**Product**
A wheeled commode chair for people nursed at home or in care homes who cannot walk safely to the toilet. A carer brings it to the bedside. It must also serve over an ordinary toilet.

**User and loads**
- Users up to 100 kg; 1.5 times that load must leave no permanent set.
- 400 N down on one arm as the user rises.
- 500 N from a user leaning back.

**Fit**
- Seat top 470 to 580 mm above the floor.
- At least 400 mm clear between the arms.
- Seat opening at least 200 mm wide and 240 mm long.
- Passes a 750 mm clear doorway with the wheels at any angle.
- With the bucket out, backs over a toilet bowl up to 350 mm wide and 420 mm high, on a foot up to 250 mm wide.

**Use**
- Steers in any direction; the carer locks it with a foot.
- Closed by a lid between uses. The opened lid stays up unaided.
- Bucket of at least 5 litres, lifted out without tools and carried covered.
- Seat and lid come off without tools for cleaning.
- Indoor use, often wet, wiped down with disinfectant.

**Business**
- 20,000 chairs a year.
- Mass up to 8 kg, since carers lift it into cars.
- Works cost no more than 45 euros.

**Maker**
- We bend, drill and assemble metal tube. Plastics come from a moulder.
- We have no tool for pressing bolt seats into round tube.

---

**What the toilet bowl does to the frame**

The bowl decides the layout. It comes in from behind, so nothing may join the rear legs below 420 mm. The usual way to stiffen four legs, a low ring of tube, is therefore out, and the stiffness has to come from joints higher up.

I stand the chair on two side frames. Each is one tube bent into an inverted U: front leg, arm, rear leg. Leg centres are 480 mm apart across the chair and 380 mm fore and aft. Below the bars the legs spread, so that neither a push on an arm nor a user on the front edge tips the chair: all four feet stand 30 mm further out, and the front pair 50 mm further forward. This makes a left and a right frame. Two smaller inverted U's, the cross bars, stand between the legs at front and rear, with their tops at seat level. Their own legs run down beside the chair's legs and take two bolts a side, 50 mm apart. That pair replaces the low ring. A 100 N sideways push at arm height, shared by both arms, puts 25 N on each leg; 25 × 671 mm = 16.8 N m, and over 50 mm that is 335 N a bolt. A single bolt would let the joint rock.

Welding the joints would save the bolts, but it softens heat-treated aluminium beside the weld and spoils a bright finish. Steel tube is the other candidate. The three kinds of frame tube add up to 5.2 m. With a 1.2 mm wall, steel weighs 3.8 kg against 2.5 kg in aluminium, which takes the chair to about 8.2 kg, and it can rust from every drilled hole. I choose 6063-T6, with a yield of 170 MPa.

All this tube is 25.4 mm outside and bent to a 56 mm radius. The cost limit decides that: one size of bending tool serves all five tubes, and one kind of bolt and washer joins them. The side frames have a 2 mm wall, the bars 3 mm. If a user perches on one edge, 1000 N may land on one bar: 1000 × 427/4 = 107 N m, over 1,061 mm³ gives 101 MPa. At 1.5 times that load it is 151 MPa, where a 2.5 mm wall would reach 171 MPa, the yield itself. The arm is weakest at its rear pad screw. With 400 N right there, 33 N m over about 570 mm³ gives 58 MPa.

Bolts through round tube need seats. We cannot press dimples, so each M6 bolt gets curved washers outside, and between the tubes a glass-filled nylon spacer with a saddle on both faces. A light 20 mm brace joins the front and rear legs of each side, above their spread and out of the bowl's way. Its flattened ends are wrapped round the legs by the riveting anvil, so they cannot turn on their single rivets.

**Carrying 100 kg on a ring with a hole in it**

The seat spans 380 mm from bar to bar. My first thought is to let the bucket's two rails help. They are flat bar, 15 × 5 mm, and half the user on each gives 500 × 380/4 over 62.5 mm³ = 760 MPa. So the seat must span alone.

A single moulded shell is too limp. I make the seat from two polypropylene mouldings, hot-plate welded all round into a closed box. Between the bars the lower one drops into a 7 mm trough, which makes the box 26 mm deep. Each side of the ring is about 60 mm wide. As a square-cornered box it sees 47.5 N m over 4,400 mm³, or 11 MPa. Rounded edges cost some of that; I estimate 15 MPa, close to the 16 MPa or so that polypropylene bears for hours at a time.

**One bar, two hinges**

Separate hinge brackets would add pins and dirt traps. The rear cross bar is already a smooth round pin, so seat and lid clip straight onto it and swing separately. The seat's clamps open downward and wrap 246 degrees. The lid's open to the rear and wrap 228 degrees; with the lid raised they face down, so a user's back pushes across the mouths and not out of them. Both pull off for cleaning.

The raised lid needs a stop past the vertical. A back bar, one more bent tube bolted behind the rear legs, leans back 18 degrees and stops the lid at 95 degrees. A 500 N lean puts 250 N on each side; 250 × 241/50 = 1.2 kN on an upper bolt, against a clamp of about 3 kN when new. How much of it the nylon spacers lose by creep must be measured; if too much, they must be aluminium.

**Bucket**

A bucket that slides out backwards must hang below the rear bar, and its channels collect spills. I let it drop in from above. It stands by its turned-down rim on the two rails, which bow out round it and centre it. The tub is 150 mm deep with inside radii of 133 and 104 mm, which gives 6.5 litres. A dished cover with a knob sits in its mouth under the closed seat. A stainless wire handle hangs outside the rim, in keyholes that do not break the wet side.

**Making and buying**

At 20,000 a year, injection tools pay for the seat parts, lid, bucket, cover, arm caps, spacers and leg inserts. They ask for even walls and draft, and for side cores at the clamps. Tube is bent soft, drilled in a jig, aged, polished and anodised, so holes stay about a diameter clear of the bends. The rails bend in one plane, so one part turned over serves both sides.

I buy the fasteners, plugs and swivel castors: 95 mm wheels, rated 100 kg, with foot brakes on the rear pair. On an uneven floor two castors may carry everything, about 57 kg each with the bucket full. Tightening the castor's stem swells a rubber sleeve in the leg, so the leg needs no thread.

**Order of assembly**

Each side frame gets its brace, arm cap, bolts and spacers. The cross bars go between the sides, then the back bar, plugs and rails. Castors follow, then the bucket with handle and cover. The welded seat snaps on, and last the lid, held upright.

**Check against the brief**

- 100 kg user: frame met by calculation; seat to be tested. It depends on the weld. I estimate 6 to 10 mm of sag at first, and the bucket's rim is 8.4 mm below, so a heavy user may come to rest partly on the bucket; a stiffer box must prevent that. Stability is met at the front edge. On straight legs, with the front castors trailing back, the wheels would stand 26 mm behind the front bar. 1000 N right over that bar would give 26 N m against at most 15 N m from the chair's weight, and a user who perches there with the feet off the floor would tip it. The front feet stand 50 mm forward, which keeps their wheels 24 mm ahead of the bar and 4 mm ahead of the seat's edge.
- 1.5 times load: to be tested, but not as drawn. With the bucket out the seat bears it alone, at 1.5 × 15 = 22.5 MPa against about 16, so its box must first be deeper or thicker. With the bucket in, I estimate that the rails then take 275 N; 69 N at each of four points × 126 mm over 62.5 mm³ is about 140 MPa, below yield. 1500 N perched on the middle of one bar gives 151 MPa, also below yield. Over a rear rail screw's hole it gives 146 N m over 737 mm³, or 198 MPa, and over a front one 132 N m, or 179 MPa, both above yield: both bars must be strengthened there, unless the seat is shown to spread the load enough. Two castors alone would carry about 82 kg each against their 100. A front leg whose wheel points forward then bears 804 N × 76 mm = 61 N m at its rivet hole; over 574 mm³ that is 106 MPa.
- 400 N on an arm: strength met, 58 MPa. Stability is met even when the chair is empty. On straight legs, with the castors swung inward, a push on the pad's outer edge would give 17.6 N m against 14 N m from the chair's weight, and tip it. Every foot stands 30 mm outward, which leaves 400 N × 14 mm = 5.6 N m. With the castors trailing back, the front wheels still stand 7 mm ahead of the pad's front tip.
- 500 N lean: frame met. Even if a leg took the whole 60 N m at a bolt hole it would see 117 MPa. The raised lid is in this path and is to be tested. Stability is missed if the user braces the feet on the floor: 500 N at 769 mm gives 385 N m, against about 250 N m at best from user and chair, and it tips backward. Braced feet also take weight off the seat, so each rear leg needs a stabiliser on which the chair slides before it tips. At a friction of 0.5 its foot stands 0.5 × 769 = 385 mm behind the user's weight, or 150 mm behind the trailing wheels (250 N m over 1,066 N is 235 mm), plus margin; its room at a toilet's wall must be worked out.
- Seat height: met, 527 mm.
- Between arms: met, 444 mm at the caps.
- Opening: met only as drawn, 200.7 by 240.2 mm at the bottom. A moulding this long varies by more than 0.2 mm, so the outline must grow by the moulder's tolerance. Draft takes 1.1 mm each way on the way down, so the outline is that much larger at the top.
- Doorway: met as drawn, about 735 mm with the brake pedals swung outward. It is open until the 100 kg castor is chosen: its pedal may reach at most 7 mm further than the one drawn.
- Toilet: met for bowl and foot, open for the stabilisers at the wall. There is 378 mm between bolt ends, 467 mm under the rail screws, and about 347 mm between rear castors turned inward.
- Steering and brakes: all four castors swivel fully; brake hold to be tested.
- Lid stays up: met, 95 degrees.
- Bucket: capacity met, 6.5 litres to the brim. It lifts out by hand with its cover on, but the wire handle flexes under a full load and is to be tested. Unless the rim keeps its ends apart, 32 N a side × 143 mm over 6.3 mm³ is about 730 MPa, so it needs thicker wire.
- Seat and lid off without tools: to be tested; I estimate a pull of 100 to 125 N a clamp.
- Wet use: to be tested, with disinfectant. Anodised aluminium and plastics are chosen for it; the plated steel bolts and castors are the likeliest to rust; if they do, stainless must replace them.
- Mass: met as drawn, 6.9 kg; open until the stabilisers, the lid's ribs, the stronger seat, cross bars and handle, and the chosen castors are weighed, which together may add 1.1 kg.
- Cost: not costed; parts and labour must be priced against the 45 euros before release. One tube diameter and bend radius for the five main tubes, shared rails and bought castors serve it.

The closed lid is a cover and will not bear a sitter, yet someone will sit on it; ribs under it, yet to be sized, must carry that load.

The stabilisers, the lid's ribs and the changes named above to seat, cross bars and handle are not in the model that follows. All of these, and a test for tipping, must come before its release.

design.py (build123d, millimetres) builds the pieces and their assembly, and ends with product, the parts list, where each made piece names the folder of its shop programs. Its other words: bodies: what moves as one, the first standing still; joins: how the copies of a body hold; joints: a tree, each at 0 in the pose drawn; stops: copies that meet at the end of a range; rolls: how it runs on the floor; order: each copy with the way it comes from, and how far; show: about six seconds of the product at work; along: threaded on before the wire is fixed; seat: steadied by a rider; carries: the load of its use; yearly: how many are made in a year; spec: the ratings, loads, sizes and flows of such a product. Part 1 of 2:

FILE: design.py
from math import acos, asin, atan2, cos, degrees, hypot, pi, radians, sin, tan

from build123d import *


# Frame; curved washers give the bolts their seats in place of dimples pressed into the tubes
TUBE_D, BEND_R = 25.4, 56
SIDE_WALL, BAR_WALL = 2, 3
TUBE_R = TUBE_D / 2
LEG_X, LEG_Y, LEG_END_Z, ARM_Z = 240, 190, 132, 671
FOOT_X, FOOT_Y, SPREAD_Z = LEG_X + 30, (-LEG_Y - 50, LEG_Y), (206, 280)  # below the bars the legs spread to their feet, against tipping
BOLT_WASHER_D, BOLT_WASHER_T = 18, 1.5
SPACER_D, SPACER_WAIST = 16, 1  # saddle faces of the spacers
TUBE_PITCH = TUBE_D + SPACER_WAIST
BAR_X, BAR_Z, BAR_END_Z = LEG_X - TUBE_PITCH, 495, 333
BACK_Y, BACK_END_Z, BACK_KINK_Z, BACK_TOP_Z, BACK_LEAN = LEG_Y + TUBE_PITCH, 505, 614, 769, 18
BACK_TOP_Y = BACK_Y + (BACK_TOP_Z - BACK_KINK_Z) * tan(radians(BACK_LEAN))
BOLT_PITCH = 50
BAR_BOLT_Z, BACK_BOLT_Z = [349 + k * BOLT_PITCH for k in (0, 1)], [528 + k * BOLT_PITCH for k in (0, 1)]
M6_HOLE, M5_HOLE, RIVET_HOLE = 6.6, 5.5, 5.2
DRAIN_D = 3  # drains the coating bath from tubes that are pressed shut
PLUG_HEAD = 2
PLUG_DEEP, GRIP = 9, 0.08  # the plugs' ribs and the expander's sleeve as they sit in the tube's bore

# Side brace
BRACE_D, BRACE_WALL, BRACE_Z, BRACE_END_Z, RIVET_Z = 20, 1.2, 398, 308, 325
BRACE_R, BRACE_FLAT, BRACE_RUN = 40, 25, 1.2 * BRACE_D  # each end is pressed shut; the riveting anvil wraps it round the leg into a saddle, which keys the brace
BRACE_Y = LEG_Y - TUBE_R - BRACE_D / 2
WASHER_T = 1
RIVET_GRIP = TUBE_D + 2 * BRACE_WALL + WASHER_T

# Bucket rail, of flat bar; it carries the bucket, and the seat spans the cross bars
RAIL_W, RAIL_T, RAIL_FRONT_X, RAIL_REAR_X, RAIL_TIP = 15, 5, 90, 64, 9
RAIL_R, RAIL_REAR_SLANT, RAIL_PLAY = 45, 35, 0.8  # spread round the bucket
RAIL_TOP = BAR_Z - TUBE_R

# Bucket, from its underside; it stands on the rails by its turned-down rim, any way round
BUCKET_Y, BUCKET_R, BUCKET_DEEP, BUCKET_TAPER, BUCKET_HEEL, BUCKET_WALL = -18, 135, 150, 11, 15, 2
RIM_R, RIM_H = 144, 10
BUCKET_Z = RAIL_TOP + RIM_H - BUCKET_DEEP
WIRE_D, BAIL_R, HOOK_R, HOOK_X, BUTTON_D, BUTTON_H = 4, 149, 6, 135.5, 6.5, 1.5  # handle outside the rim, with headed ends
HOOK_Z, HOOK_HOLE, HOOK_SLOT = BUCKET_DEEP - 5.5, 4.6, 3.3  # keyholes in the rim's skirt, which the handle snaps into from below
COVER_R, COVER_T, COVER_DISH, COVER_PLAY, KNOB_R, KNOB_H = 140, 1.5, 10, 0.5, 18, 28  # dished to clear the seat's skirt

# Seat and lid, from the axis of the rear cross bar; an outline is a row of (radius, angle) from the front
DRAFT, RIB_DRAFT, CHEEK_DRAFT = 1.5, 0.7, 0.55
SEAT_FRONT, SEAT_ARCS = -400, ((190, 20), (114, 45), (328, 25), (340, 20), (52, 70))
SEAT_RIM, SEAT_TOP, SEAT_EDGE, SEAT_WALL = 16, 32, 14, 3.5
OPENING_FRONT, OPENING_ARCS = -329.5, ((90.5, 52), (139.5, 76), (90.5, 52))
TAB_W, TAB_BACK, TAB_BLEND = 182, 22.5, 10  # hinge tab
BASE_INSET, BASE_EDGE, TONGUE = 1, 2, 2  # a smooth base, hot-plate welded all round, closes the seat into a box that spans the cross bars
BASE_T, TONGUE_PLAY = SEAT_RIM - TUBE_R, 0.3
TROUGH_DEEP, TROUGH_INSET, TROUGH_EDGE, TROUGH_DRAFT = 7, 3, 5, 20  # between the cross bars the base drops into a trough, which deepens the box
TROUGH_FRONT, TROUGH_BACK, TROUGH_RAMP = -368, -20, 15
SKIRT_T, SKIRT_FOOT = 3, -5  # splash skirt
POCKET_W, POCKET_L, POCKET_DEEP = 11, 21, 3.3  # over the heads of the rear rail screws, which centre the lowered seat so that its clamps swing past the rails' ends
RELIEF_D, RELIEF_DEEP = 15, 2.2  # in the base's edge, beside the heads of the front rail screws
RIB_T, SEAT_RIB_X, SEAT_RIB_Y = 2.2, (25, 75), -70  # ribs inside the tab
LID_FRONT, LID_ARCS = -403, ((193, 20), (117, 45), (331, 25), (1200, 8.5), (48, 81.5))
LID_RIM, LID_TOP, LID_WALL, LID_BEVEL = 26.5, 39.5, 3.5, (28, 7.5)
BUMPERS = ((120, -218), (45, -355))
CLAMP_BORE, CLAMP_FLARE, CLAMP_FLOAT = TUBE_D + 0.3, 20, 1.5
JAW_T, JAW_TIP, JAW_MOUTH = 4.5, 16, 21.5  # the seat's C-clamps open downward
JAW_X = (RAIL_REAR_X + RAIL_W / 2 + CLAMP_FLOAT, TAB_W / 2 - 1)  # the rails' ends lie between them and locate the raised seat
CHEEK_T, CHEEK_MOUTH, CHEEK_FRONT, CHEEK_BACK, CHEEK_FOOT = 2.8, 23.5, -29, 13, -21  # the lid's clamps open to the rear, across the push of a back on the raised lid
CHEEK_X = (TAB_W / 2 + 0.7 + CHEEK_T / 2, 106)  # the seat's tab lies between them and locates the lid
LID_OPEN = 90 + degrees(atan2(BACK_TOP_Y - LEG_Y, BACK_TOP_Z - BAR_Z) - asin((LID_TOP + TUBE_R) / hypot(BACK_TOP_Y - LEG_Y, BACK_TOP_Z - BAR_Z)))

# Arm cap, from the middle of the arm tube; places are (y, z); its leather grain is left smooth
CAP_WALL, CAP_DRAFT, CAP_EDGE, CAP_NOSE_R, CAP_HALF_W = 2.5, 3, 13, 16.5, 20.5
CAP_FOOT, CAP_HEM, CAP_TOP, CAP_BACK = -48, -2, 24, 122
CAP_VALLEY, CAP_SHOULDER_Y, CAP_HEM_Y = (-175, 4), -140, -139
CAP_SCREW_Y, CAP_RIB_Y = (-100, 68), range(-128, 100, 28)
BOSS_D, BOSS_PILOT, SCREW_HOLE, ACCESS_HOLE, SCREW_HEAD = 7, 2.3, 3.6, 6.5, 5.7

# Leg insert and expander: tightening the castor's M12 stem draws the nut down and swells the rubber sleeve against the leg's bore
COLLAR_D, COLLAR_H = 28, 4.5
STEM_D, STEM_L, STEM_HOLE = 12, 55, 12.2
SPIGOT_D, SPIGOT_L, SLEEVE_L, EXPANDER_NUT_D, EXPANDER_NUT_H = 21, 8, 30, 20.5, 10

# Castor, from the floor under its stem; the wheel trails toward +x
WHEEL_D, WHEEL_W, HUB_D, GUARD_D, AXLE_D, TRAIL = 95, 22, 68, 48, 8, 26
AXLE_Z, STEM_Z = WHEEL_D / 2, LEG_END_Z - COLLAR_H
FORK_W, FORK_T, FORK_R, FORK_TOP, FORK_LIP, FORK_END_R = 33, 2, 23, 110, 99, 10
CUP_R, CUP_Z, CUP_TOP, KING_D = 26.5, 116, 123, 12
PEDAL_PIN, EAR_X, PEDAL_X, PEDAL_DOWN = (42, 102), 70, 95, 12

SIDES = (-1, 1)
X, Y, Z = Vector(1, 0, 0), Vector(0, 1, 0), Vector(0, 0, 1)
UP, DOWN = (Align.CENTER, Align.CENTER, Align.MIN), (Align.CENTER, Align.CENTER, Align.MAX)

# Centre lines of the tubes, corner by corner
LEG_PATHS = [[(FOOT_X - LEG_X, foot, LEG_END_Z), (FOOT_X - LEG_X, foot, SPREAD_Z[0]), (0, leg, SPREAD_Z[1]), (0, leg, ARM_Z)] for foot, leg in zip(FOOT_Y, (-LEG_Y, LEG_Y))]
SIDE_PATH = LEG_PATHS[0] + LEG_PATHS[1][::-1]  # of the right frame; the front bend at the arm lies under the arm cap
BAR_PATH = [(-BAR_X, 0, BAR_END_Z), (-BAR_X, 0, BAR_Z), (BAR_X, 0, BAR_Z), (BAR_X, 0, BAR_END_Z)]
BACK_SIDE = [(BACK_Y, BACK_END_Z), (BACK_Y, BACK_KINK_Z), (BACK_TOP_Y, BACK_TOP_Z)]
BACK_PATH = [(s * LEG_X, y, z) for s in SIDES for y, z in BACK_SIDE[::-s]]
BRACE_PATH = [(0, -BRACE_Y, BRACE_END_Z), (0, -BRACE_Y, BRACE_Z), (0, BRACE_Y, BRACE_Z), (0, BRACE_Y, BRACE_END_Z)]
RAIL_HOLES = [Vector(RAIL_FRONT_X, -LEG_Y), Vector(RAIL_REAR_X, LEG_Y)]
RAIL_RING = BUCKET_R - RIM_H * tan(radians(BUCKET_TAPER)) + RAIL_PLAY + RAIL_W / 2  # the two long runs of a rail are tangents to this circle
RAIL_FRONT_SLANT = degrees(atan2(LEG_Y + BUCKET_Y, RAIL_FRONT_X) - acos(RAIL_RING / hypot(LEG_Y + BUCKET_Y, RAIL_FRONT_X)))
RAIL_KNEE = BUCKET_Y * Y + (RAIL_RING / cos(radians((RAIL_REAR_SLANT + RAIL_FRONT_SLANT) / 2)) * X).rotate(Axis.Z, (RAIL_REAR_SLANT - RAIL_FRONT_SLANT) / 2)
RAIL_WAIST = (RAIL_REAR_X, RAIL_KNEE.Y + (RAIL_KNEE.X - RAIL_REAR_X) / tan(radians(RAIL_REAR_SLANT)))
RAIL_PATH = [RAIL_HOLES[0] - RAIL_TIP * Y.rotate(Axis.Z, -RAIL_FRONT_SLANT), RAIL_KNEE, RAIL_WAIST, RAIL_HOLES[1] + RAIL_TIP * Y]
BAIL_SIDE = [(HOOK_X, 0), (BAIL_R, 0), (BAIL_R - HOOK_R - 1, BAIL_R)]
BAIL_PATH = [(s * x, y) for s in SIDES for x, y in BAIL_SIDE[::-s]]
BAIL_RADII = [HOOK_R, BAIL_R - 1, BAIL_R - 1, HOOK_R]
BAIL_Z = BUCKET_Z + HOOK_Z + (HOOK_HOLE - WIRE_D) / 2
BAIL_REACH = BAIL_R * sin(radians(RAIL_REAR_SLANT) + acos((RAIL_RING - RAIL_W / 2) / BAIL_R))  # the handle falls back until it lies on the rails there
BAIL_DROOP = degrees(asin((BAIL_Z - WIRE_D / 2 - RAIL_TOP) / BAIL_REACH))

# Holes in the tubes: where the drill enters, its way, diameter and depth
SIDE_DRILLS = [
    *[((-TUBE_R, s * LEG_Y, z), X, M6_HOLE, TUBE_D) for s in SIDES for z in BAR_BOLT_Z],
    *[((0, LEG_Y + TUBE_R, z), -Y, M6_HOLE, TUBE_D) for z in BACK_BOLT_Z],
    *[((0, s * (LEG_Y + TUBE_R), RIVET_Z), -s * Y, RIVET_HOLE, TUBE_D) for s in SIDES],
    *[((0, y, ARM_Z + TUBE_R), -Z, SCREW_HOLE, TUBE_R) for y in CAP_SCREW_Y],
    *[((0, y, ARM_Z - TUBE_R), Z, ACCESS_HOLE, TUBE_R) for y in CAP_SCREW_Y],
]
FRONT_BAR_DRILLS, REAR_BAR_DRILLS = ([
    *[((s * (BAR_X + TUBE_R), 0, z), -s * X, M6_HOLE, TUBE_D) for s in SIDES for z in BAR_BOLT_Z],
    *[((s * hole.X, 0, BAR_Z + TUBE_R), -Z, M5_HOLE, TUBE_D) for s in SIDES],
] for hole in RAIL_HOLES)
BACK_DRILLS = [((s * LEG_X, BACK_Y - TUBE_R, z), Y, M6_HOLE, TUBE_D) for s in SIDES for z in BACK_BOLT_Z]
BRACE_DRILLS = [
    *[((0, s * (LEG_Y - TUBE_R), RIVET_Z), -s * Y, RIVET_HOLE, 2 * BRACE_WALL) for s in SIDES],
    *[((0, s * LEG_Y / 2, BRACE_Z - BRACE_D / 2), Z, DRAIN_D, BRACE_D / 2) for s in SIDES],
]
RAIL_DRILLS = [(hole + RAIL_T / 2 * Z, -Z, M5_HOLE, RAIL_T) for hole in RAIL_HOLES]


def drill(holes):
    """What the drills take out."""
    return [Plane(at, z_dir=way).offset(-1) * Solid.make_cylinder(d / 2, depth + 2) for at, way, d, depth in holes]


def bent_tube(path, holes=(), d=TUBE_D, wall=BAR_WALL, radius=BEND_R):
    """A drilled tube through the corners of path; with no wall, a wire."""
    with BuildPart() as tube:
        with BuildLine():
            FilletPolyline(*path, radius=radius)
        with BuildSketch(Plane(path[0], z_dir=Vector(path[1]) - path[0])):
            Circle(d / 2)
            if wall:
                Circle(d / 2 - wall, mode=Mode.SUBTRACT)
        sweep()
        for hole in drill(holes):
            add(hole, mode=Mode.SUBTRACT)
    return tube.part


def make_left_side_frame():
    return bent_tube([(-x, y, z) for x, y, z in SIDE_PATH], SIDE_DRILLS, wall=SIDE_WALL)


def make_right_side_frame():
    return bent_tube(SIDE_PATH, SIDE_DRILLS, wall=SIDE_WALL)


def make_front_bar():
    return bent_tube(BAR_PATH, FRONT_BAR_DRILLS)


def make_rear_bar():
    return bent_tube(BAR_PATH, REAR_BAR_DRILLS)


def make_back_bar():
    return bent_tube(BACK_PATH, BACK_DRILLS)


def brace_end(curved):
    """Along z, with the leg toward +x: pressed shut, and its run-out back to the round."""
    half, leg = pi * (BRACE_D - BRACE_WALL) / 4 - BRACE_WALL / 2, TUBE_R + BRACE_WALL
    wrap, middle = half / leg, BRACE_D / 2 - BRACE_WALL
    tip = Vector(middle + leg * (1 - cos(wrap)), leg * sin(wrap)) if curved else Vector(middle, half)
    with BuildPart() as end:
        for inset, mode in ((0, Mode.ADD), (BRACE_WALL - 0.1, Mode.SUBTRACT)):
            with BuildSketch(Plane.XY.offset(BRACE_FLAT + inset / 2)) as shut:
                with BuildLine(mode=Mode.PRIVATE) as fold:
                    ThreePointArc((tip.X, -tip.Y), (middle, 0), tip) if curved else Line((tip.X, -tip.Y), tip)
                SlotArc(fold.line.edge(), 2 * (BRACE_WALL - inset))
            with BuildSketch(Plane.XY.offset(BRACE_FLAT + BRACE_RUN)):
                Circle(BRACE_D / 2 - inset - 0.1)
            loft(ruled=True, mode=mode)
            if not inset:
                extrude(shut.sketch, BRACE_FLAT, dir=-Z)
    return end.part


def make_side_brace(curved=True):
    ends = [Plane(BRACE_PATH[k], s * Y, Z) for k, s in zip((0, -1), SIDES)]
    first, last = (end.offset(BRACE_FLAT + BRACE_RUN).origin for end in ends)
    arch, saddle = bent_tube([first, *BRACE_PATH[1:-1], last], d=BRACE_D, wall=BRACE_WALL, radius=BRACE_R), brace_end(curved)
    with BuildPart() as brace:
        add(arch)
        add([end * saddle for end in ends])
        add(drill(BRACE_DRILLS), mode=Mode.SUBTRACT)
    return brace.part


def make_bucket_rail():
    with BuildPart() as rail:
        with BuildLine():
            FilletPolyline(*RAIL_PATH, radius=RAIL_R)
        with BuildSketch(Plane(RAIL_PATH[0], Z, RAIL_PATH[1] - RAIL_PATH[0])):
            Rectangle(RAIL_T, RAIL_W)
        sweep()
        add(drill(RAIL_DRILLS), mode=Mode.SUBTRACT)
    return rail.part


def outline(front, arcs):
    """A symmetric face of tangent arcs, closed by a straight rear edge."""
    with BuildSketch() as plan:
        with BuildLine():
            at, way = Vector(0, front), X
            for radius, angle in arcs:
                arc = JernArc(at, way, radius, angle)
                at, way = arc @ 1, arc % 1
            mirror(about=Plane.YZ)
            if at.X > 1:
                Line(at, (-at.X, at.Y))
        make_face()
    return plan.face()


def drafted(face, z0, z1, angle):
    """The face raised from z0 to z1, narrowing on its way."""
    face = face if face.normal_at().Z * (z1 - z0) > 0 else -face
    return Solid.extrude_taper(Pos(0, 0, z0) * face, (z1 - z0) * Z, angle)


def grown(face, by):
    return Face(face.outer_wire().offset_2d(by)) if by else face


def with_space_below(body, rim):
    """Where ribs may stand: in the body, and under its rim."""
    return body + Pos(0, -LEG_Y, rim) * Box(2 * LEG_X, 3 * LEG_Y, 2 * LID_TOP, align=DOWN)


def clamp_gap(mouth):
    """The bar's room in a clamp, and the mouth below it with its lead-in."""
    throat = -((CLAMP_BORE**2 - mouth**2) ** 0.5) / 2
    with BuildSketch() as gap:
        Circle(CLAMP_BORE / 2)
        with Locations((0, throat)):
            Trapezoid(mouth + 2 * TUBE_R * tan(radians(CLAMP_FLARE)), TUBE_R, 90 - CLAMP_FLARE, align=(Align.CENTER, Align.MAX))
    return gap.face()


def jaw_gap():
    """In the seat's clamps; it is square above the bar, so that the jaws bend evenly."""
    with BuildSketch() as gap:
        add(clamp_gap(JAW_MOUTH))
        with Locations((0, TUBE_R)):
            RectangleRounded(CLAMP_BORE + 0.1, TUBE_R + 3, 3, align=(Align.CENTER, Align.MAX))
    return gap.face()


def cheek_gap():
    return Rot(0, 0, 90) * clamp_gap(CHEEK_MOUTH)


def seat_plan():
    """The seat's outline with its hinge tab, without the opening."""
    egg = outline(SEAT_FRONT, SEAT_ARCS)
    with BuildSketch() as plan:
        add(egg)
        with Locations((0, TAB_BACK)):
            RectangleRounded(TAB_W, TAB_W, SEAT_EDGE + 2, align=(Align.CENTER, Align.MAX))
        fillet([v for v in plan.vertices() if abs(abs(v.X) - TAB_W / 2) < 0.01 and v.Y < 0], TAB_BLEND)
    return plan.face()


def seat_body(inset):
    """The solid seat, set in from its skin."""
    plan, opening, top = seat_plan(), outline(OPENING_FRONT, OPENING_ARCS), SEAT_TOP - inset
    with BuildPart() as body:
        add(drafted(grown(plan, -inset), SEAT_RIM, top, DRAFT))
        add(drafted(grown(opening, inset), top, SEAT_RIM, DRAFT), mode=Mode.SUBTRACT)
        fillet(body.faces().sort_by(Axis.Z)[-1].edges(), SEAT_EDGE - inset)
    return body.part


def make_seat():
    outside, room = seat_body(0), seat_body(SEAT_WALL)
    with BuildPart() as seat:
        add(outside)
        add(room, mode=Mode.SUBTRACT)
    return seat.part


def trough_body(inset):
    """The solid trough of the seat's base, set in from its skin; its floor ramps up toward both cross bars."""
    length = TROUGH_BACK - TROUGH_FRONT - 2 * inset * tan(radians(TROUGH_RAMP / 2))
    with BuildPart() as body:
        add(drafted(grown(seat_plan(), -TROUGH_INSET - inset), SEAT_RIM, TUBE_R - TROUGH_DEEP + inset, TROUGH_DRAFT))
        fillet(body.faces().sort_by(Axis.Z)[0].edges(), TROUGH_EDGE - inset)
        with BuildSketch(Plane.YZ):
            with Locations(((TROUGH_FRONT + TROUGH_BACK) / 2, TUBE_R + inset)):
                Trapezoid(length, TUBE_R, TROUGH_RAMP, rotation=180, align=(Align.CENTER, Align.MIN))
        extrude(amount=LEG_X, both=True, mode=Mode.INTERSECT)
    return body.part

def make_seat_base():
    plan, opening, gap = seat_plan(), outline(OPENING_FRONT, OPENING_ARCS), jaw_gap()
    roof, jaws = SEAT_TOP - SEAT_WALL, CLAMP_BORE / 2 + JAW_T
    trough, room = trough_body(0), trough_body(BASE_T)
    with BuildPart() as base:
        add(drafted(grown(plan, -BASE_INSET), SEAT_RIM, TUBE_R, DRAFT))
        fillet(base.faces().sort_by(Axis.Z)[0].edges(), BASE_EDGE)
        add(trough)
        add(room, mode=Mode.SUBTRACT)
        add(drafted(grown(opening, BASE_T), SEAT_RIM - TROUGH_DEEP, SEAT_RIM, DRAFT))  # the trough's inner wall
        add(drafted(grown(opening, SKIRT_T + 0.1), TUBE_R, SKIRT_FOOT, DRAFT))
        add(drafted(opening, SEAT_RIM, SKIRT_FOOT, DRAFT), mode=Mode.SUBTRACT)
        with BuildSketch(Plane.XY.offset(SEAT_RIM)):
            with Locations(*[(s * sum(JAW_X) / 2, 0) for s in SIDES]):
                Rectangle(JAW_X[1] - JAW_X[0], 2 * jaws + 0.4)
        extrude(amount=-SEAT_RIM - JAW_TIP, taper=RIB_DRAFT)
        fillet(base.edges().filter_by(Axis.X).group_by(Axis.Z)[0], JAW_TIP - 2)
        extrude(Plane.YZ * gap, TAB_W, both=True, mode=Mode.SUBTRACT)
        with BuildSketch(Plane.XY.offset(SEAT_RIM)) as ribs:
            with Locations(*[(s * x, SEAT_RIB_Y) for s in SIDES for x in SEAT_RIB_X]):
                Rectangle(RIB_T, jaws + 0.5 - SEAT_RIB_Y, align=(Align.CENTER, Align.MIN))
        extrude(amount=roof - SEAT_RIM, taper=RIB_DRAFT)
        add(room & extrude(ribs.sketch, -TROUGH_DEEP, taper=-RIB_DRAFT, mode=Mode.PRIVATE))
        for wall, mode in ((SEAT_RIM - TUBE_R, Mode.ADD), (0, Mode.SUBTRACT)):
            with BuildSketch(Plane.XY.offset(TUBE_R)):
                with Locations(*[(s * RAIL_REAR_X, 0) for s in SIDES]):
                    RectangleRounded(POCKET_W + 2 * wall, POCKET_L + 2 * wall, 2)
            extrude(amount=POCKET_DEEP + wall, taper=DRAFT, mode=mode)
        with BuildSketch(Plane.XY.offset(TUBE_R)):
            with Locations(*[(s * RAIL_FRONT_X, -2 * LEG_Y) for s in SIDES]):
                Circle(RELIEF_D / 2)
        extrude(amount=RELIEF_DEEP, taper=DRAFT, mode=Mode.SUBTRACT)
        with BuildSketch(Plane.YZ):  # the ribs slope under the seat's rounded edge
            Polygon((jaws + 1, SEAT_RIM + 1), (jaws + 1, SEAT_TOP), (jaws - SEAT_EDGE, SEAT_TOP), align=None)
        extrude(amount=TAB_W, both=True, mode=Mode.SUBTRACT)
        tongue = drafted(grown(plan, -SEAT_WALL - TONGUE_PLAY), SEAT_RIM, SEAT_RIM + TONGUE, DRAFT)  # it locates the seat for welding
        add(tongue - drafted(grown(plan, -SEAT_WALL - TONGUE), SEAT_RIM + TONGUE, SEAT_RIM, DRAFT))
    return base.part


def lid_body(inset):
    """The solid lid, set in from its skin."""
    run, drop = LID_BEVEL
    with BuildPart() as body:
        add(drafted(grown(outline(LID_FRONT, LID_ARCS), -inset), LID_RIM, LID_TOP - inset, 2 * DRAFT))
        top = body.faces().sort_by(Axis.Z)[-1]
        chamfer(top.edges(), run * (1 - inset / 30), drop * (1 - inset / 30), reference=top)
        fillet([e for e in body.edges().filter_by(Plane.XY) if LID_RIM + 0.1 < e.center().Z < LID_TOP - inset - 0.1], 4.5 - inset)
        fillet(body.faces().sort_by(Axis.Z)[-1].edges(), 24 - inset)
    return body.part

def make_lid():
    root, gap = LID_TOP - LID_WALL + 1, cheek_gap()
    outside, room, reach = lid_body(0), lid_body(LID_WALL), with_space_below(lid_body(LID_WALL / 2), LID_RIM)
    with BuildPart() as clamps:  # two cheeks each, and a web between their fronts
        with BuildSketch(Plane.XY.offset(root)):
            with Locations(*[(s * x, CHEEK_FRONT) for s in SIDES for x in CHEEK_X]):
                Rectangle(CHEEK_T, CHEEK_BACK - CHEEK_FRONT, align=(Align.CENTER, Align.MIN))
        extrude(amount=CHEEK_FOOT - root, taper=CHEEK_DRAFT)
        for end, radius in ((0, -CHEEK_FOOT - 3), (-1, CHEEK_BACK / 2 - 1)):
            fillet(clamps.edges().filter_by(Axis.X).group_by(Axis.Z)[0].group_by(Axis.Y)[end], radius)
        with BuildSketch(Plane.XY.offset(root)):
            with Locations(*[(s * sum(CHEEK_X) / 2, CHEEK_FRONT) for s in SIDES]):
                Rectangle(CHEEK_X[1] - CHEEK_X[0], CHEEK_T, align=(Align.CENTER, Align.MIN))
        extrude(amount=-root - 2, taper=CHEEK_DRAFT)
        extrude(Plane.YZ * gap, LEG_X, both=True, mode=Mode.SUBTRACT)
        add(reach, mode=Mode.INTERSECT)
    with BuildPart() as lid:
        add(outside)
        add(room, mode=Mode.SUBTRACT)
        add(clamps.part)
        with BuildSketch(Plane.XY.offset(root)):  # bumpers that lie on the seat
            with Locations(*[(s * x, y) for s in SIDES for x, y in BUMPERS]):
                SlotOverall(16, RIB_T, rotation=90)
        extrude(amount=SEAT_TOP - root, taper=DRAFT)
    return lid.part


def keyhole():
    """In the bucket's rim, seen along x, with a lead-in from below."""
    with BuildSketch() as hole:
        with Locations((0, HOOK_Z)):
            Circle(HOOK_HOLE / 2)
            Rectangle(HOOK_SLOT, RIM_H / 2, align=(Align.CENTER, Align.MAX))
        with Locations((0, HOOK_Z - HOOK_HOLE / 2)):
            Trapezoid(HOOK_SLOT + 2, 3, 70, align=(Align.CENTER, Align.MAX))
    return Plane.YZ * hole.face()


def make_bucket():
    slope, lean, foot, hole = tan(radians(BUCKET_TAPER)), tan(radians(2 * DRAFT)), BUCKET_DEEP - RIM_H, keyhole()
    with BuildPart() as bucket:
        with BuildSketch(Plane.XZ) as half:
            t, under = BUCKET_WALL, BUCKET_DEEP - BUCKET_WALL
            outer = [(BUCKET_R - BUCKET_DEEP * slope, 0), (BUCKET_R - t * slope, under), (RIM_R - t - (RIM_H - t) * lean, under)]
            inner = [(RIM_R - RIM_H * lean, BUCKET_DEEP), (BUCKET_R - t, BUCKET_DEEP), (BUCKET_R - t - under * slope, t)]
            Polygon((0, 0), *outer, (RIM_R - t, foot), (RIM_R, foot), *inner, (0, t), align=None)
            for corner, radius in zip(outer + inner, (BUCKET_HEEL, 0.6, 0.6, t + 0.6, t + 0.6, BUCKET_HEEL - t)):
                fillet(half.vertices().sort_by_distance(corner)[0], radius)
        revolve(axis=Axis.Z)
        for s in SIDES:
            extrude(Pos(s * RIM_R, 0) * hole, 2 * BUCKET_WALL, both=True, mode=Mode.SUBTRACT)
    return bucket.part


def make_bucket_cover():
    """From the top of the bucket's rim: a flange, a dish that drops into the mouth, and a hollow knob."""
    slope, mouth = tan(radians(BUCKET_TAPER)), BUCKET_R - BUCKET_WALL - COVER_PLAY
    with BuildPart() as cover:
        with BuildSketch(Plane.XZ) as half:
            under, over = ([(mouth - t + t * slope, t), (mouth - t - (COVER_DISH - t) * slope, t - COVER_DISH), (KNOB_R - COVER_T + t, t - COVER_DISH),
                            (KNOB_R - COVER_T + t - KNOB_H * tan(radians(DRAFT)), KNOB_H + t - COVER_DISH), (0, KNOB_H + t - COVER_DISH)] for t in (0, COVER_T))
            Polygon(*under[::-1], (COVER_R, 0), (COVER_R - 0.1, COVER_T), *over, align=None)
            for corner, radius in zip(under[:4] + over[:4], (0.5, 3, 3, 2, 2, 1.5, 1.5, 3.5)):
                fillet(half.vertices().sort_by_distance(corner)[0], radius)
        revolve(axis=Axis.Z)
    return cover.part


def make_bucket_handle():
    wire = bent_tube(BAIL_PATH, d=WIRE_D, wall=0, radius=BAIL_RADII)
    with BuildPart() as handle:
        add(wire)
        with Locations(*[Plane((s * HOOK_X, 0), z_dir=s * X) for s in SIDES]):
            Cylinder(BUTTON_D / 2, BUTTON_H, align=UP)
    return handle.part


def cap_body(inset):
    """The solid arm cap down to its foot, set in from its skin."""
    with BuildSketch() as plan:
        with BuildLine():
            nose = CenterArc((0, -LEG_Y), CAP_NOSE_R, -90, 86)
            wide = nose @ 1 + (nose % 1) * ((CAP_HALF_W - (nose @ 1).X) / (nose % 1).X)
            FilletPolyline(nose @ 1, wide, (CAP_HALF_W, 2 * LEG_Y), radius=300)
            mirror(about=Plane.YZ)
            Line((-CAP_HALF_W, 2 * LEG_Y), (CAP_HALF_W, 2 * LEG_Y))
        make_face()
    with BuildSketch() as side:
        corners = [(-2 * LEG_Y, -LEG_Y), (CAP_BACK + 110, -LEG_Y), (CAP_BACK - 11, CAP_TOP), (CAP_SHOULDER_Y, CAP_TOP), CAP_VALLEY, (-2 * LEG_Y, CAP_VALLEY[1])]
        Polygon(*corners, align=None)
        for corner, radius in zip(corners[2:5], (32, 45, 8)):
            fillet(side.vertices().sort_by_distance(corner)[0], radius)
    with BuildPart() as body:
        add(drafted(grown(plan.face(), -inset), CAP_FOOT, 2 * CAP_TOP, CAP_DRAFT))
        extrude(Plane.YZ * grown(side.face(), -inset), LEG_X, both=True, mode=Mode.INTERSECT)
        crown = [f for f in body.faces() if abs(f.normal_at().X) < 0.01 and f.normal_at().Z > 0.1]
        rim = [e for f in crown for e in f.edges() if not (e.geom_type == GeomType.LINE and abs((e % 0).X) > 0.99)]
        fillet(rim, CAP_EDGE - inset)
    return body.part


def cap_underside():
    """All that lies below the cap's hem, and the way out for the tube at its rear."""
    with BuildPart() as below:
        with BuildSketch(Plane.YZ) as side:
            corners = [(-2 * LEG_Y, CAP_FOOT + 1), (-LEG_Y - 2, CAP_FOOT + 1), (CAP_HEM_Y, CAP_HEM), (2 * LEG_Y, CAP_HEM), (2 * LEG_Y, -LEG_Y), (-2 * LEG_Y, -LEG_Y)]
            Polygon(*corners, align=None)
            for corner, radius in zip(corners[1:3], (5, 30)):
                fillet(side.vertices().sort_by_distance(corner)[0], radius)
        extrude(amount=LEG_X, both=True)
        with BuildSketch(Plane.XZ.offset(-CAP_HEM_Y - 2)):
            with BuildLine():
                saddle = CenterArc((0, 0), TUBE_R, 8, 164)
                Polyline(saddle @ 1, saddle @ 1 + (saddle % 1) * TUBE_R, saddle @ 0 - (saddle % 0) * TUBE_R, saddle @ 0)
            make_face()
        extrude(amount=-2 * LEG_Y)
    return below.part


def make_arm_cap():
    outside, core, room = (cap_body(inset) for inset in (0, CAP_WALL / 2, CAP_WALL))
    root, below = CAP_TOP - CAP_WALL / 2, cap_underside()
    with BuildPart() as ribs:
        with BuildSketch(Plane.XY.offset(root)):
            with Locations(*[(0, y) for y in CAP_RIB_Y]):
                Rectangle(2 * CAP_HALF_W, 0.7 * CAP_WALL)
        extrude(amount=TUBE_R / 3 - root, taper=RIB_DRAFT)
        with Locations(*[(0, y, root) for y in CAP_SCREW_Y]):
            Cone(BOSS_D / 2 - 0.3, BOSS_D / 2, root - TUBE_R / 2, align=DOWN)
        with BuildSketch(Plane.XY.offset(root)):  # a spine stands on the tube's bend
            with Locations((0, CAP_RIB_Y[0])):
                Rectangle(0.9 * CAP_WALL, 2 * BEND_R, align=(Align.CENTER, Align.MAX))
        extrude(amount=CAP_FOOT / 3 - root, taper=RIB_DRAFT)
        with Locations((0, BEND_R - LEG_Y, -BEND_R)):
            Cylinder(BEND_R + TUBE_R, CAP_WALL, rotation=(0, 90, 0), mode=Mode.SUBTRACT)
        add(core, mode=Mode.INTERSECT)
    with BuildPart() as cap:
        add(outside)
        add(room, mode=Mode.SUBTRACT)
        add(ribs.part)
        add(below, mode=Mode.SUBTRACT)
        with Locations(*[(0, y, CAP_TOP - 0.8 * CAP_WALL) for y in CAP_SCREW_Y]):
            Cylinder(BOSS_PILOT / 2, CAP_TOP, align=DOWN, mode=Mode.SUBTRACT)
    return cap.part


def make_spacer():
    """Seats two tubes side by side along y, on the bolt along z."""
    with BuildPart() as spacer:
        with BuildSketch():
            Circle(SPACER_D / 2)
        extrude(amount=SPACER_D / 4, both=True, taper=DRAFT)
        with Locations(*[(0, 0, s * TUBE_PITCH / 2) for s in SIDES]):
            Cylinder(TUBE_R, TUBE_D, rotation=(90, 0, 0), mode=Mode.SUBTRACT)
        Hole(M6_HOLE / 2)
    return spacer.part


def make_leg_insert():
    with BuildPart() as insert:
        with BuildSketch(Plane.XZ) as half:
            Polygon((STEM_HOLE / 2, -COLLAR_H), (COLLAR_D / 2 - 0.1, -COLLAR_H), (COLLAR_D / 2, 0), (SPIGOT_D / 2, 0), (SPIGOT_D / 2 - 0.1, SPIGOT_L), (STEM_HOLE / 2 + 0.12, SPIGOT_L), align=None)
            chamfer(half.vertices().sort_by_distance((SPIGOT_D / 2, SPIGOT_L))[0], 0.6)
            fillet(half.vertices().sort_by_distance((COLLAR_D / 2, -COLLAR_H))[0], 1.5)
        revolve(axis=Axis.Z)
    return insert.part


def make_expander_sleeve():
    """As swollen in the leg."""
    with BuildPart() as sleeve:
        Cylinder(TUBE_R - SIDE_WALL + GRIP / 2, SLEEVE_L, align=UP)
        chamfer(sleeve.edges().filter_by(GeomType.CIRCLE), 0.8)
        Hole(STEM_D / 2)
    return sleeve.part


def make_expander_nut():
    """Round; its serrated face bites the sleeve, which keeps it from turning."""
    with BuildPart() as nut:
        Cylinder(EXPANDER_NUT_D / 2, EXPANDER_NUT_H, align=UP)
        chamfer(nut.edges().sort_by(Axis.Z)[-1], 1)
        Hole(STEM_D / 2)
    return nut.part


def make_tube_plug():
    rib = TUBE_R - BAR_WALL + GRIP / 2
    with BuildPart() as plug:
        Cylinder(TUBE_R, PLUG_HEAD, align=DOWN)
        fillet(plug.edges().sort_by(Axis.Z)[0], PLUG_HEAD / 2)
        Cylinder(rib - 1.2, PLUG_DEEP, align=UP)
        with Locations(*[(0, 0, PLUG_DEEP * k / 4) for k in (1, 2, 3)]):
            Cylinder(rib, 0.9)
        Cylinder(rib - 2.8, PLUG_DEEP, align=UP, mode=Mode.SUBTRACT)
    return plug.part


def make_castor_head():
    with BuildPart() as head:
        with BuildSketch(Plane.XZ) as half:  # upper race, king pin and lower race
            under = FORK_TOP - FORK_T - 0.1
            Polygon((0, under - 3), (14, under - 3), (14, under), (KING_D / 2, under), (KING_D / 2, CUP_Z), (CUP_R, CUP_Z), (CUP_R, CUP_Z + 2), (CUP_R - 3.5, CUP_Z + 3),
                    (CUP_R - 7, CUP_TOP), (0, CUP_TOP), align=None)
            fillet(half.vertices().sort_by_distance((CUP_R - 7, CUP_TOP))[0], 6)
            fillet(half.vertices().sort_by_distance((CUP_R, CUP_Z + 2))[0], 1.5)
        revolve(axis=Axis.Z)
        with BuildSketch(Plane.XY.offset(CUP_TOP)):  # for a thin 17 mm spanner
            RegularPolygon(17 / 2, 6, major_radius=False)
        extrude(amount=STEM_Z - CUP_TOP)
        with Locations((0, 0, STEM_Z)):
            Cylinder(STEM_D / 2, STEM_L, align=UP)
        chamfer(head.edges().sort_by(Axis.Z)[-1], 1)
    return head.part


def make_castor_fork(braked):
    front = TRAIL + FORK_END_R
    reach = EAR_X if braked else front
    with BuildSketch() as plan:
        Circle(FORK_R)
        Rectangle(reach + braked * FORK_W, FORK_W, align=(Align.MIN, Align.CENTER))
        fillet(plan.vertices().filter_by_position(Axis.X, 1, FORK_R), 20)
        if not braked:
            fillet(plan.vertices().group_by(Axis.X)[-1], FORK_T + 0.5)
    with BuildPart() as fork:
        extrude(plan.face(), FORK_TOP)
        extrude(grown(plan.face(), -FORK_T), FORK_TOP - FORK_T, mode=Mode.SUBTRACT)
        with BuildSketch(Plane.XZ):
            with BuildLine():
                eye = CenterArc((TRAIL, AXLE_Z), FORK_END_R, 0, -125)
                back = Spline(eye @ 1, (-6, 70), (-FORK_R, 98), tangents=(eye % 1, (-0.4, 1)))
                ear = [(EAR_X, FORK_TOP), (EAR_X, FORK_LIP + 1), (front + 3, FORK_LIP - 3), (front, FORK_LIP - 6)] if braked else [(front, FORK_TOP)]
                Polyline(back @ 1, (-FORK_R, FORK_TOP), *ear, eye @ 0)
            make_face()
        extrude(amount=FORK_R, both=True, mode=Mode.INTERSECT)
        with Locations((TRAIL, 0, FORK_LIP)):  # room for the wheel
            Box(WHEEL_D / 2, FORK_W - 2 * FORK_T, WHEEL_D, align=DOWN, mode=Mode.SUBTRACT)
        with BuildSketch(Plane.XZ):  # the crown that runs between the races
            with Locations((0, FORK_TOP)):
                Rectangle(FORK_R - 1, CUP_Z - FORK_TOP - 0.1, align=(Align.MIN, Align.MIN))
            with Locations((FORK_R - 1, FORK_TOP + 3.3)):
                Circle(2.4)
        revolve(axis=Axis.Z)
        Hole(KING_D / 2 + 0.1)
        with Locations(Location((TRAIL, 0, AXLE_Z), (90, 0, 0))):
            Hole(AXLE_D / 2)
        if braked:
            with Locations((PEDAL_PIN[0] + 6, 0, FORK_TOP)):  # the pedal lies between the ears
                Box(EAR_X, FORK_W - 2 * FORK_T, 3 * FORK_T, align=(Align.MIN, Align.CENTER, Align.CENTER), mode=Mode.SUBTRACT)
            with BuildSketch(Plane((PEDAL_PIN[0], 0, PEDAL_PIN[1]))):  # pedal rivet
                Rectangle(2, FORK_W, align=(Align.MIN, Align.CENTER))
                with Locations(*[(0, s * FORK_W / 2) for s in SIDES]):
                    Ellipse(3.5, 1.6)
                split(bisect_by=Plane.YZ)
            revolve(axis=Axis((PEDAL_PIN[0], 0, PEDAL_PIN[1]), Y))
    return fork.part


def make_castor_axle():
    """Bolt, nut and both thread guards, along z."""
    with BuildPart() as axle:
        with BuildSketch(Plane.XZ):
            inner = FORK_W / 2 - FORK_T
            Polygon((0, inner), (9, inner), (13, inner - 2), (GUARD_D / 2 - 2, inner - 3), (GUARD_D / 2, inner - 5), (GUARD_D / 2, inner - 6), (0, inner - 6), align=None)
            mirror(about=Plane.XZ)
            Rectangle(AXLE_D / 2, FORK_W, align=(Align.MIN, Align.CENTER))
        revolve(axis=Axis.Z)
        for s in SIDES:
            with BuildSketch(Plane.XY.offset(s * FORK_W / 2)):
                RegularPolygon(13 / 2, 6, major_radius=False)
            extrude(amount=s * 5)
        with Locations((0, 0, FORK_W / 2)):
            Cylinder(6, 6.5, align=UP)
            Cylinder(AXLE_D / 2, 8.5, align=UP)
    return axle.part


def make_castor_hub():
    with BuildPart() as hub:
        Cylinder(HUB_D / 2, WHEEL_W - 1)
        chamfer(hub.edges().filter_by(GeomType.CIRCLE), 0.6)
        with Locations(*[Plane((0, 0, s * (FORK_W / 2 - FORK_T - 6.2)), z_dir=s * Z) for s in SIDES]):
            Cylinder(GUARD_D / 2 + 2, WHEEL_W, align=UP, mode=Mode.SUBTRACT)
        Hole(AXLE_D / 2 + 0.1)
    return hub.part


def make_castor_tyre():
    with BuildPart() as tyre:
        with BuildSketch(Plane.XZ) as half:
            with Locations((HUB_D / 2, 0)):
                Rectangle((WHEEL_D - HUB_D) / 2, WHEEL_W, align=(Align.MIN, Align.CENTER))
            fillet(half.vertices().group_by(Axis.X)[-1], 4.5)
            with Locations(*[(WHEEL_D / 2, s * y) for s in SIDES for y in (2.5, 6.5)]):  # tread grooves
                Circle(0.6, mode=Mode.SUBTRACT)
        revolve(axis=Axis.Z)
    return tyre.part


def make_brake_pedal():
    """About its rivet; the toggle that holds it down is inside the bought unit, and undrawn."""
    top, ear, tip = FORK_TOP - PEDAL_PIN[1], EAR_X - PEDAL_PIN[0], PEDAL_X - PEDAL_PIN[0]
    with BuildPart() as pedal:
        with BuildSketch(Plane.XZ):
            Circle(4.5)
            Polygon((0, -4), (ear - 5, -4), (ear + 1, top - FORK_T), (ear + 1, top), (8, top), (8, top - FORK_T), (3, top - FORK_T), (0, 4), align=None)
            Circle(2.1, mode=Mode.SUBTRACT)
        extrude(amount=FORK_W / 2 - FORK_T - 0.2, both=True)
        with BuildSketch(Plane.XZ):  # toggle hump and release tab
            Polygon((9, top), (ear - 5, top), (14, top + 2.5), (10, top + 2.5), align=None)
            Polygon((ear - 3, top - 3), (ear, -3), (ear + 2, -3), (ear + 1, top - 1), align=None)
        extrude(amount=10, both=True)
        with BuildSketch(Plane((ear + 0.5, 0, top - FORK_T), x_dir=(cos(radians(10)), 0, sin(radians(10))), z_dir=(-sin(radians(10)), 0, cos(radians(10))))) as tread:
            Rectangle(tip - ear, FORK_W, align=(Align.MIN, Align.CENTER))
            fillet(tread.vertices().group_by(Axis.X)[-1], 7)
        extrude(amount=FORK_T)
    return pedal.part


def make_brake_shoe():
    """Hangs under the pedal, and meets the tread when that is down."""
    wheel = Vector(TRAIL - PEDAL_PIN[0], AXLE_Z - PEDAL_PIN[1]).rotate(Axis.Z, PEDAL_DOWN)
    with BuildPart() as shoe:
        with BuildSketch(Plane.XZ):
            Polygon((8, -4), (23, -4), (26, -17), (29, -21), (23, -24), (20, -6), (8, -6), align=None)
            with Locations(wheel):
                Circle(WHEEL_D / 2, mode=Mode.SUBTRACT)
        extrude(amount=9, both=True)
    return shoe.part


def make_screw(d, length, head_d, head_h):
    """ISO 7380 button head."""
    with BuildPart() as screw:
        with BuildSketch(Plane.XZ):
            with BuildLine():
                Polyline((0.4 * d, head_h), (0, head_h), (0, -length), (0.4 * d, -length), (d / 2, 0.1 * d - length), (d / 2, 0), (head_d / 2, 0), (head_d / 2, 0.4))
                RadiusArc((head_d / 2, 0.4), (0.4 * d, head_h), -d)
            make_face()
        revolve(axis=Axis.Z)
        with BuildSketch(Plane.XY.offset(head_h)):
            RegularPolygon((d - 2) / 2, 6, major_radius=False)
        extrude(amount=-0.6 * head_h, mode=Mode.SUBTRACT)
    return screw.part


def make_lock_nut(d, flats, hex_h, height):
    """ISO 7040."""
    with BuildPart() as nut:
        with BuildSketch():
            RegularPolygon(flats / 2, 6, major_radius=False)
        extrude(amount=hex_h)
        Cylinder(0.47 * flats, height, align=UP)
        fillet(nut.edges().sort_by(Axis.Z)[-1], 0.7)
        Hole(d / 2)
    return nut.part


def make_arm_screw():
    with BuildPart() as screw:
        Cylinder(SCREW_HEAD / 2, 2.5, align=UP)
        fillet(screw.edges().sort_by(Axis.Z)[-1], 1)
        Cylinder(3 / 2, 7.6, align=DOWN)
        with Locations((0, 0, -7.6)):
            Cone(0.3, 3 / 2, 2.4, align=DOWN)
    return screw.part

def make_brace_rivet():
    """Semi-tubular, 5 mm, with its end rolled over."""
    with BuildPart() as rivet:
        with BuildSketch(Plane.XZ):
            with BuildLine():
                Polyline((0, 1.5), (0, 2 - RIVET_GRIP), (1.75, 1 - RIVET_GRIP), (1.75, -RIVET_GRIP))
                ThreePointArc((1.75, -RIVET_GRIP), (2.75, -RIVET_GRIP - 1), (3.75, -RIVET_GRIP))
                Polyline((3.75, -RIVET_GRIP), (2.5, -RIVET_GRIP), (2.5, 0), (4.5, 0), (4.5, 0.4))
                TangentArc((0, 1.5), (4.5, 0.4), tangent=X)
            make_face()
        revolve(axis=Axis.Z)
    return rivet.part


def make_curved_washer(d, bore, thick, tube_r):
    """Its crown lies at z = 0, and the tube above it along y."""
    with BuildPart() as washer:
        with BuildSketch(Plane.XZ):
            with Locations((0, thick + tube_r)):
                Circle(tube_r + thick)
                Circle(tube_r, mode=Mode.SUBTRACT)
        extrude(amount=d, both=True)
        Cylinder(d / 2, 2 * tube_r, mode=Mode.INTERSECT)
        Hole(bore / 2)
    return washer.part


def facing(at, way):
    """The place whose z points along way; its y is upright if way is level."""
    return Plane(at, Z.cross(way) if abs(way.Z) < 1 else X, way).location


# Bolted joints: the middle of the spacer, with z toward the bolt's head; drawn up to 3.5 N m above the lock nut's own running torque, for some 3 kN
BOLTS = [
    *[facing((s * (LEG_X - TUBE_PITCH / 2), e * LEG_Y, z), s * X) for s in SIDES for e in SIDES for z in BAR_BOLT_Z],
    *[facing((s * LEG_X, LEG_Y + TUBE_PITCH / 2, z), -Y) for s in SIDES for z in BACK_BOLT_Z],
]
BOLT_REACH = TUBE_PITCH / 2 + TUBE_R + BOLT_WASHER_T
RIVETS = [facing((s * LEG_X, e * (LEG_Y + TUBE_R), RIVET_Z), e * Y) for s in SIDES for e in SIDES]
RAIL_SCREWS = [Pos(s * hole.X, hole.Y, BAR_Z + TUBE_R) for s in SIDES for hole in RAIL_HOLES]
ARM_SCREW_Z = ARM_Z + ((TUBE_R - SIDE_WALL) ** 2 - (SCREW_HEAD / 2) ** 2) ** 0.5  # the head bears inside the tube
BAR_ENDS = [*[(s * BAR_X, e * LEG_Y, BAR_END_Z) for e in SIDES for s in SIDES], *[(s * LEG_X, BACK_Y, BACK_END_Z) for s in SIDES]]
LEG_ENDS = [Pos(s * FOOT_X, y, LEG_END_Z) for y in FOOT_Y for s in SIDES]
HINGE = Pos(0, LEG_Y, BAR_Z)
FRONT = [Pos(s * FOOT_X, FOOT_Y[0]) * Rot(0, 0, turn) for s, turn in zip(SIDES, (-92, -105))]
REAR = [Pos(s * FOOT_X, FOOT_Y[1]) * Rot(0, 0, turn) for s, turn in zip(SIDES, (-93, -110))]
AXLE = Pos(TRAIL, 0, AXLE_Z) * Rot(-90, 0, 0)
PEDAL = Pos(PEDAL_PIN[0], 0, PEDAL_PIN[1])
OVER = Rot(180, 0, 0)

if __name__ == "__main__":
    brace, rail, cap = make_side_brace(), make_bucket_rail(), make_arm_cap()
    spacer, insert, plug, rivet, arm_screw = make_spacer(), make_leg_insert(), make_tube_plug(), make_brace_rivet(), make_arm_screw()
    washer, bolt_washer = make_curved_washer(15, 5.3, WASHER_T, TUBE_R + 2 * BRACE_WALL), make_curved_washer(BOLT_WASHER_D, 6.4, BOLT_WASHER_T, TUBE_R)
    bolt, nut = make_screw(6, 65, 10.5, 3.3), make_lock_nut(6, 10, 5.2, 7)
    rail_screw, rail_nut = make_screw(5, 40, 9.5, 2.75), make_lock_nut(5, 8, 4.7, 6.2)
    head, fork, braked_fork, axle = make_castor_head(), make_castor_fork(False), make_castor_fork(True), make_castor_axle()
    sleeve, expander_nut = make_expander_sleeve(), make_expander_nut()
    hub, tyre, pedal, shoe = make_castor_hub(), make_castor_tyre(), make_brake_pedal(), make_brake_shoe()

    assembly = Compound(children=[
        Pos(-LEG_X, 0, 0) * make_left_side_frame(),  # Left side frame-1
        Pos(LEG_X, 0, 0) * make_right_side_frame(),  # Right side frame-1
        Pos(0, -LEG_Y, 0) * make_front_bar(),  # Front bar-1
        Pos(0, LEG_Y, 0) * make_rear_bar(),  # Rear bar-1
        Pos(0, 0, 0) * make_back_bar(),  # Back bar-1
        *[Pos(s * LEG_X, 0, 0) * brace for s in SIDES],  # Side brace
        *[Pos(0, 0, RAIL_TOP - RAIL_T / 2) * Rot(0, turn, 0) * rail for turn in (180, 0)],  # Bucket rail
        *[Pos(s * LEG_X, 0, ARM_Z) * cap for s in SIDES],  # Arm cap
        HINGE * make_seat(),  # Seat-1
        HINGE * make_seat_base(),  # Seat base-1
        HINGE * make_lid(),  # Lid-1
        Pos(0, BUCKET_Y, BUCKET_Z) * make_bucket(),  # Bucket-1
        Pos(0, BUCKET_Y, BUCKET_Z + BUCKET_DEEP) * make_bucket_cover(),  # Bucket cover-1
        Pos(0, BUCKET_Y, BAIL_Z) * Rot(-BAIL_DROOP, 0, 0) * make_bucket_handle(),  # Bucket handle-1
        *[at * spacer for at in BOLTS],  # Spacer
        *[at * Pos(0, 0, BOLT_REACH) * bolt for at in BOLTS],  # Frame bolt
        *[at * Pos(0, 0, -BOLT_REACH) * OVER * nut for at in BOLTS],  # Frame nut
        *[at * turn * Pos(0, 0, -BOLT_REACH) * bolt_washer for turn in (OVER, Rot()) for at in BOLTS],  # Frame washer
        *[at * rivet for at in RIVETS],  # Brace rivet
        *[at * Pos(0, 0, -RIVET_GRIP) * washer for at in RIVETS],  # Rivet washer
        *[at * rail_screw for at in RAIL_SCREWS],  # Rail screw
        *[at * Pos(0, 0, -TUBE_D - RAIL_T) * OVER * rail_nut for at in RAIL_SCREWS],  # Rail nut
        *[Pos(s * LEG_X, y, ARM_SCREW_Z) * OVER * arm_screw for s in SIDES for y in CAP_SCREW_Y],  # Arm screw
        *[Pos(at) * plug for at in BAR_ENDS],  # Tube plug
        *[at * insert for at in LEG_ENDS],  # Leg insert
        *[at * Pos(0, 0, SPIGOT_L) * sleeve for at in LEG_ENDS],  # Expander sleeve
        *[at * Pos(0, 0, SPIGOT_L + SLEEVE_L) * expander_nut for at in LEG_ENDS],  # Expander nut
        *[at * head for at in FRONT],  # Front castor head
        *[at * fork for at in FRONT],  # Front castor fork
        *[at * AXLE * axle for at in FRONT],  # Front castor axle
        *[at * AXLE * hub for at in FRONT],  # Front castor hub
        *[at * AXLE * tyre for at in FRONT],  # Front castor tyre
        *[at * head for at in REAR],  # Rear castor head
        *[at * braked_fork for at in REAR],  # Rear castor fork
        *[at * AXLE * Rot(turn, 0, 0) * axle for at, turn in zip(REAR, (0, 180))],  # Rear castor axle
        *[at * AXLE * hub for at in REAR],  # Rear castor hub
        *[at * AXLE * tyre for at in REAR],  # Rear castor tyre
        *[at * PEDAL * pedal for at in REAR],  # Rear castor pedal
        *[at * PEDAL * shoe for at in REAR],  # Rear castor shoe
    ])


def copies(name, count):
    return [f"{name}-{n + 1}" for n in range(count)]


def made(folder, material, finish, **more):
    return {"folder": folder, "material": material, "finish": finish, **more}


def put(names, way, travel):
    return {"put": names, "from": list(way), "travel": travel}


ALLOY, BRIGHT, GREY, DARK_GREY = "aluminium 6063-T6", "polished aluminium", "#c9c9ca plastic", "#8f8e91 plastic"
EXPANDER = "castor expander M12 for tube bore 21 to 23, rubber sleeve and serrated nut"
STEM_THREAD = {"d": STEM_D, "pitch": 1.75}
CASTOR_PARTS = {
    "head": ("zinc steel", "zinc steel", 100), "fork": ("zinc steel", "zinc steel", 190), "axle": ("zinc steel", "zinc steel", 50),
    "hub": ("PP", "#55504f plastic", 40), "tyre": ("rubber", "#4d564a rubber", 110),
    "pedal": ("zinc steel", "zinc steel", 40), "shoe": ("spring steel", "blackened steel", 8),
}
CASTOR_KINDS = {"Front": ("swivel castor 95 x 22, stem M12 x 55, 100 kg", list(CASTOR_PARTS)[:5]), "Rear": ("swivel castor 95 x 22, stem M12 x 55, brake, 100 kg", list(CASTOR_PARTS))}

pieces = {
    "Left side frame": made("left_side_frame", ALLOY, BRIGHT),
    "Right side frame": made("right_side_frame", ALLOY, BRIGHT),
    "Front bar": made("front_bar", ALLOY, BRIGHT),
    "Rear bar": made("rear_bar", ALLOY, BRIGHT),
    "Back bar": made("back_bar", ALLOY, BRIGHT),
    "Side brace": made("side_brace", ALLOY, BRIGHT, set=True),
    "Bucket rail": made("bucket_rail", ALLOY, "anodised aluminium"),
    "Arm cap": made("arm_cap", "PP", "#8c8c69 plastic"),
    "Seat": made("seat", "PP", GREY),
    "Seat base": made("seat_base", "PP", GREY),
    "Lid": made("lid", "PP", GREY),
    "Bucket": made("bucket", "PP", DARK_GREY),
    "Bucket cover": made("bucket_cover", "PP", DARK_GREY),
    "Bucket handle": made("bucket_handle", "stainless steel 304", "stainless steel"),
    "Spacer": made("spacer", "PA6-GF30", "black plastic"),
    "Leg insert": made("leg_insert", "PA6-GF30", "#7a5424 plastic"),
    "Expander sleeve": {"bought": EXPANDER, "material": "rubber", "finish": "black rubber", "grams": 9},
    "Expander nut": {"bought": EXPANDER, "material": "zinc steel", "finish": "zinc steel", "grams": 17, "threads": [{"male": False, **STEM_THREAD, "from": [0, 0, 0], "to": [0, 0, EXPANDER_NUT_H]}]},
    "Frame bolt": {"bought": "ISO7380 M6x65", "finish": "zinc steel"},
    "Frame nut": {"bought": "ISO7040 M6", "finish": "zinc steel"},
    "Frame washer": {"bought": "curved washer M6, 18 x 1.5, for 25 mm tube, zinc steel", "material": "zinc steel", "finish": "zinc steel", "grams": 2.8},
    "Rail screw": {"bought": "ISO7380 M5x40", "finish": "zinc steel"},
    "Rail nut": {"bought": "ISO7040 M5", "finish": "zinc steel"},
    "Arm screw": {"bought": "TAPPING 3x10", "finish": "zinc steel"},
    "Brace rivet": {"bought": "semi-tubular rivet 5 x 32, oval head, steel", "material": "zinc steel", "finish": "zinc steel", "grams": 5.2, "set": True},
    "Rivet washer": {"bought": "curved washer M5, 15 x 1, for 30 mm tube, zinc steel", "material": "zinc steel", "finish": "zinc steel", "grams": 1.2},
    "Tube plug": {"bought": "ribbed plug for tube dia. 25.4 x 1.5-3, 9 deep", "material": "polyethylene", "finish": "black plastic", "grams": 2.1},
}
bodies = {"frame": [], "seat": ["Seat-1", "Seat base-1"], "lid": ["Lid-1"], "bucket": ["Bucket-1"], "cover": ["Bucket cover-1"], "handle": ["Bucket handle-1"]}
RAISED = {"lid": LID_OPEN, "seat": LID_OPEN}
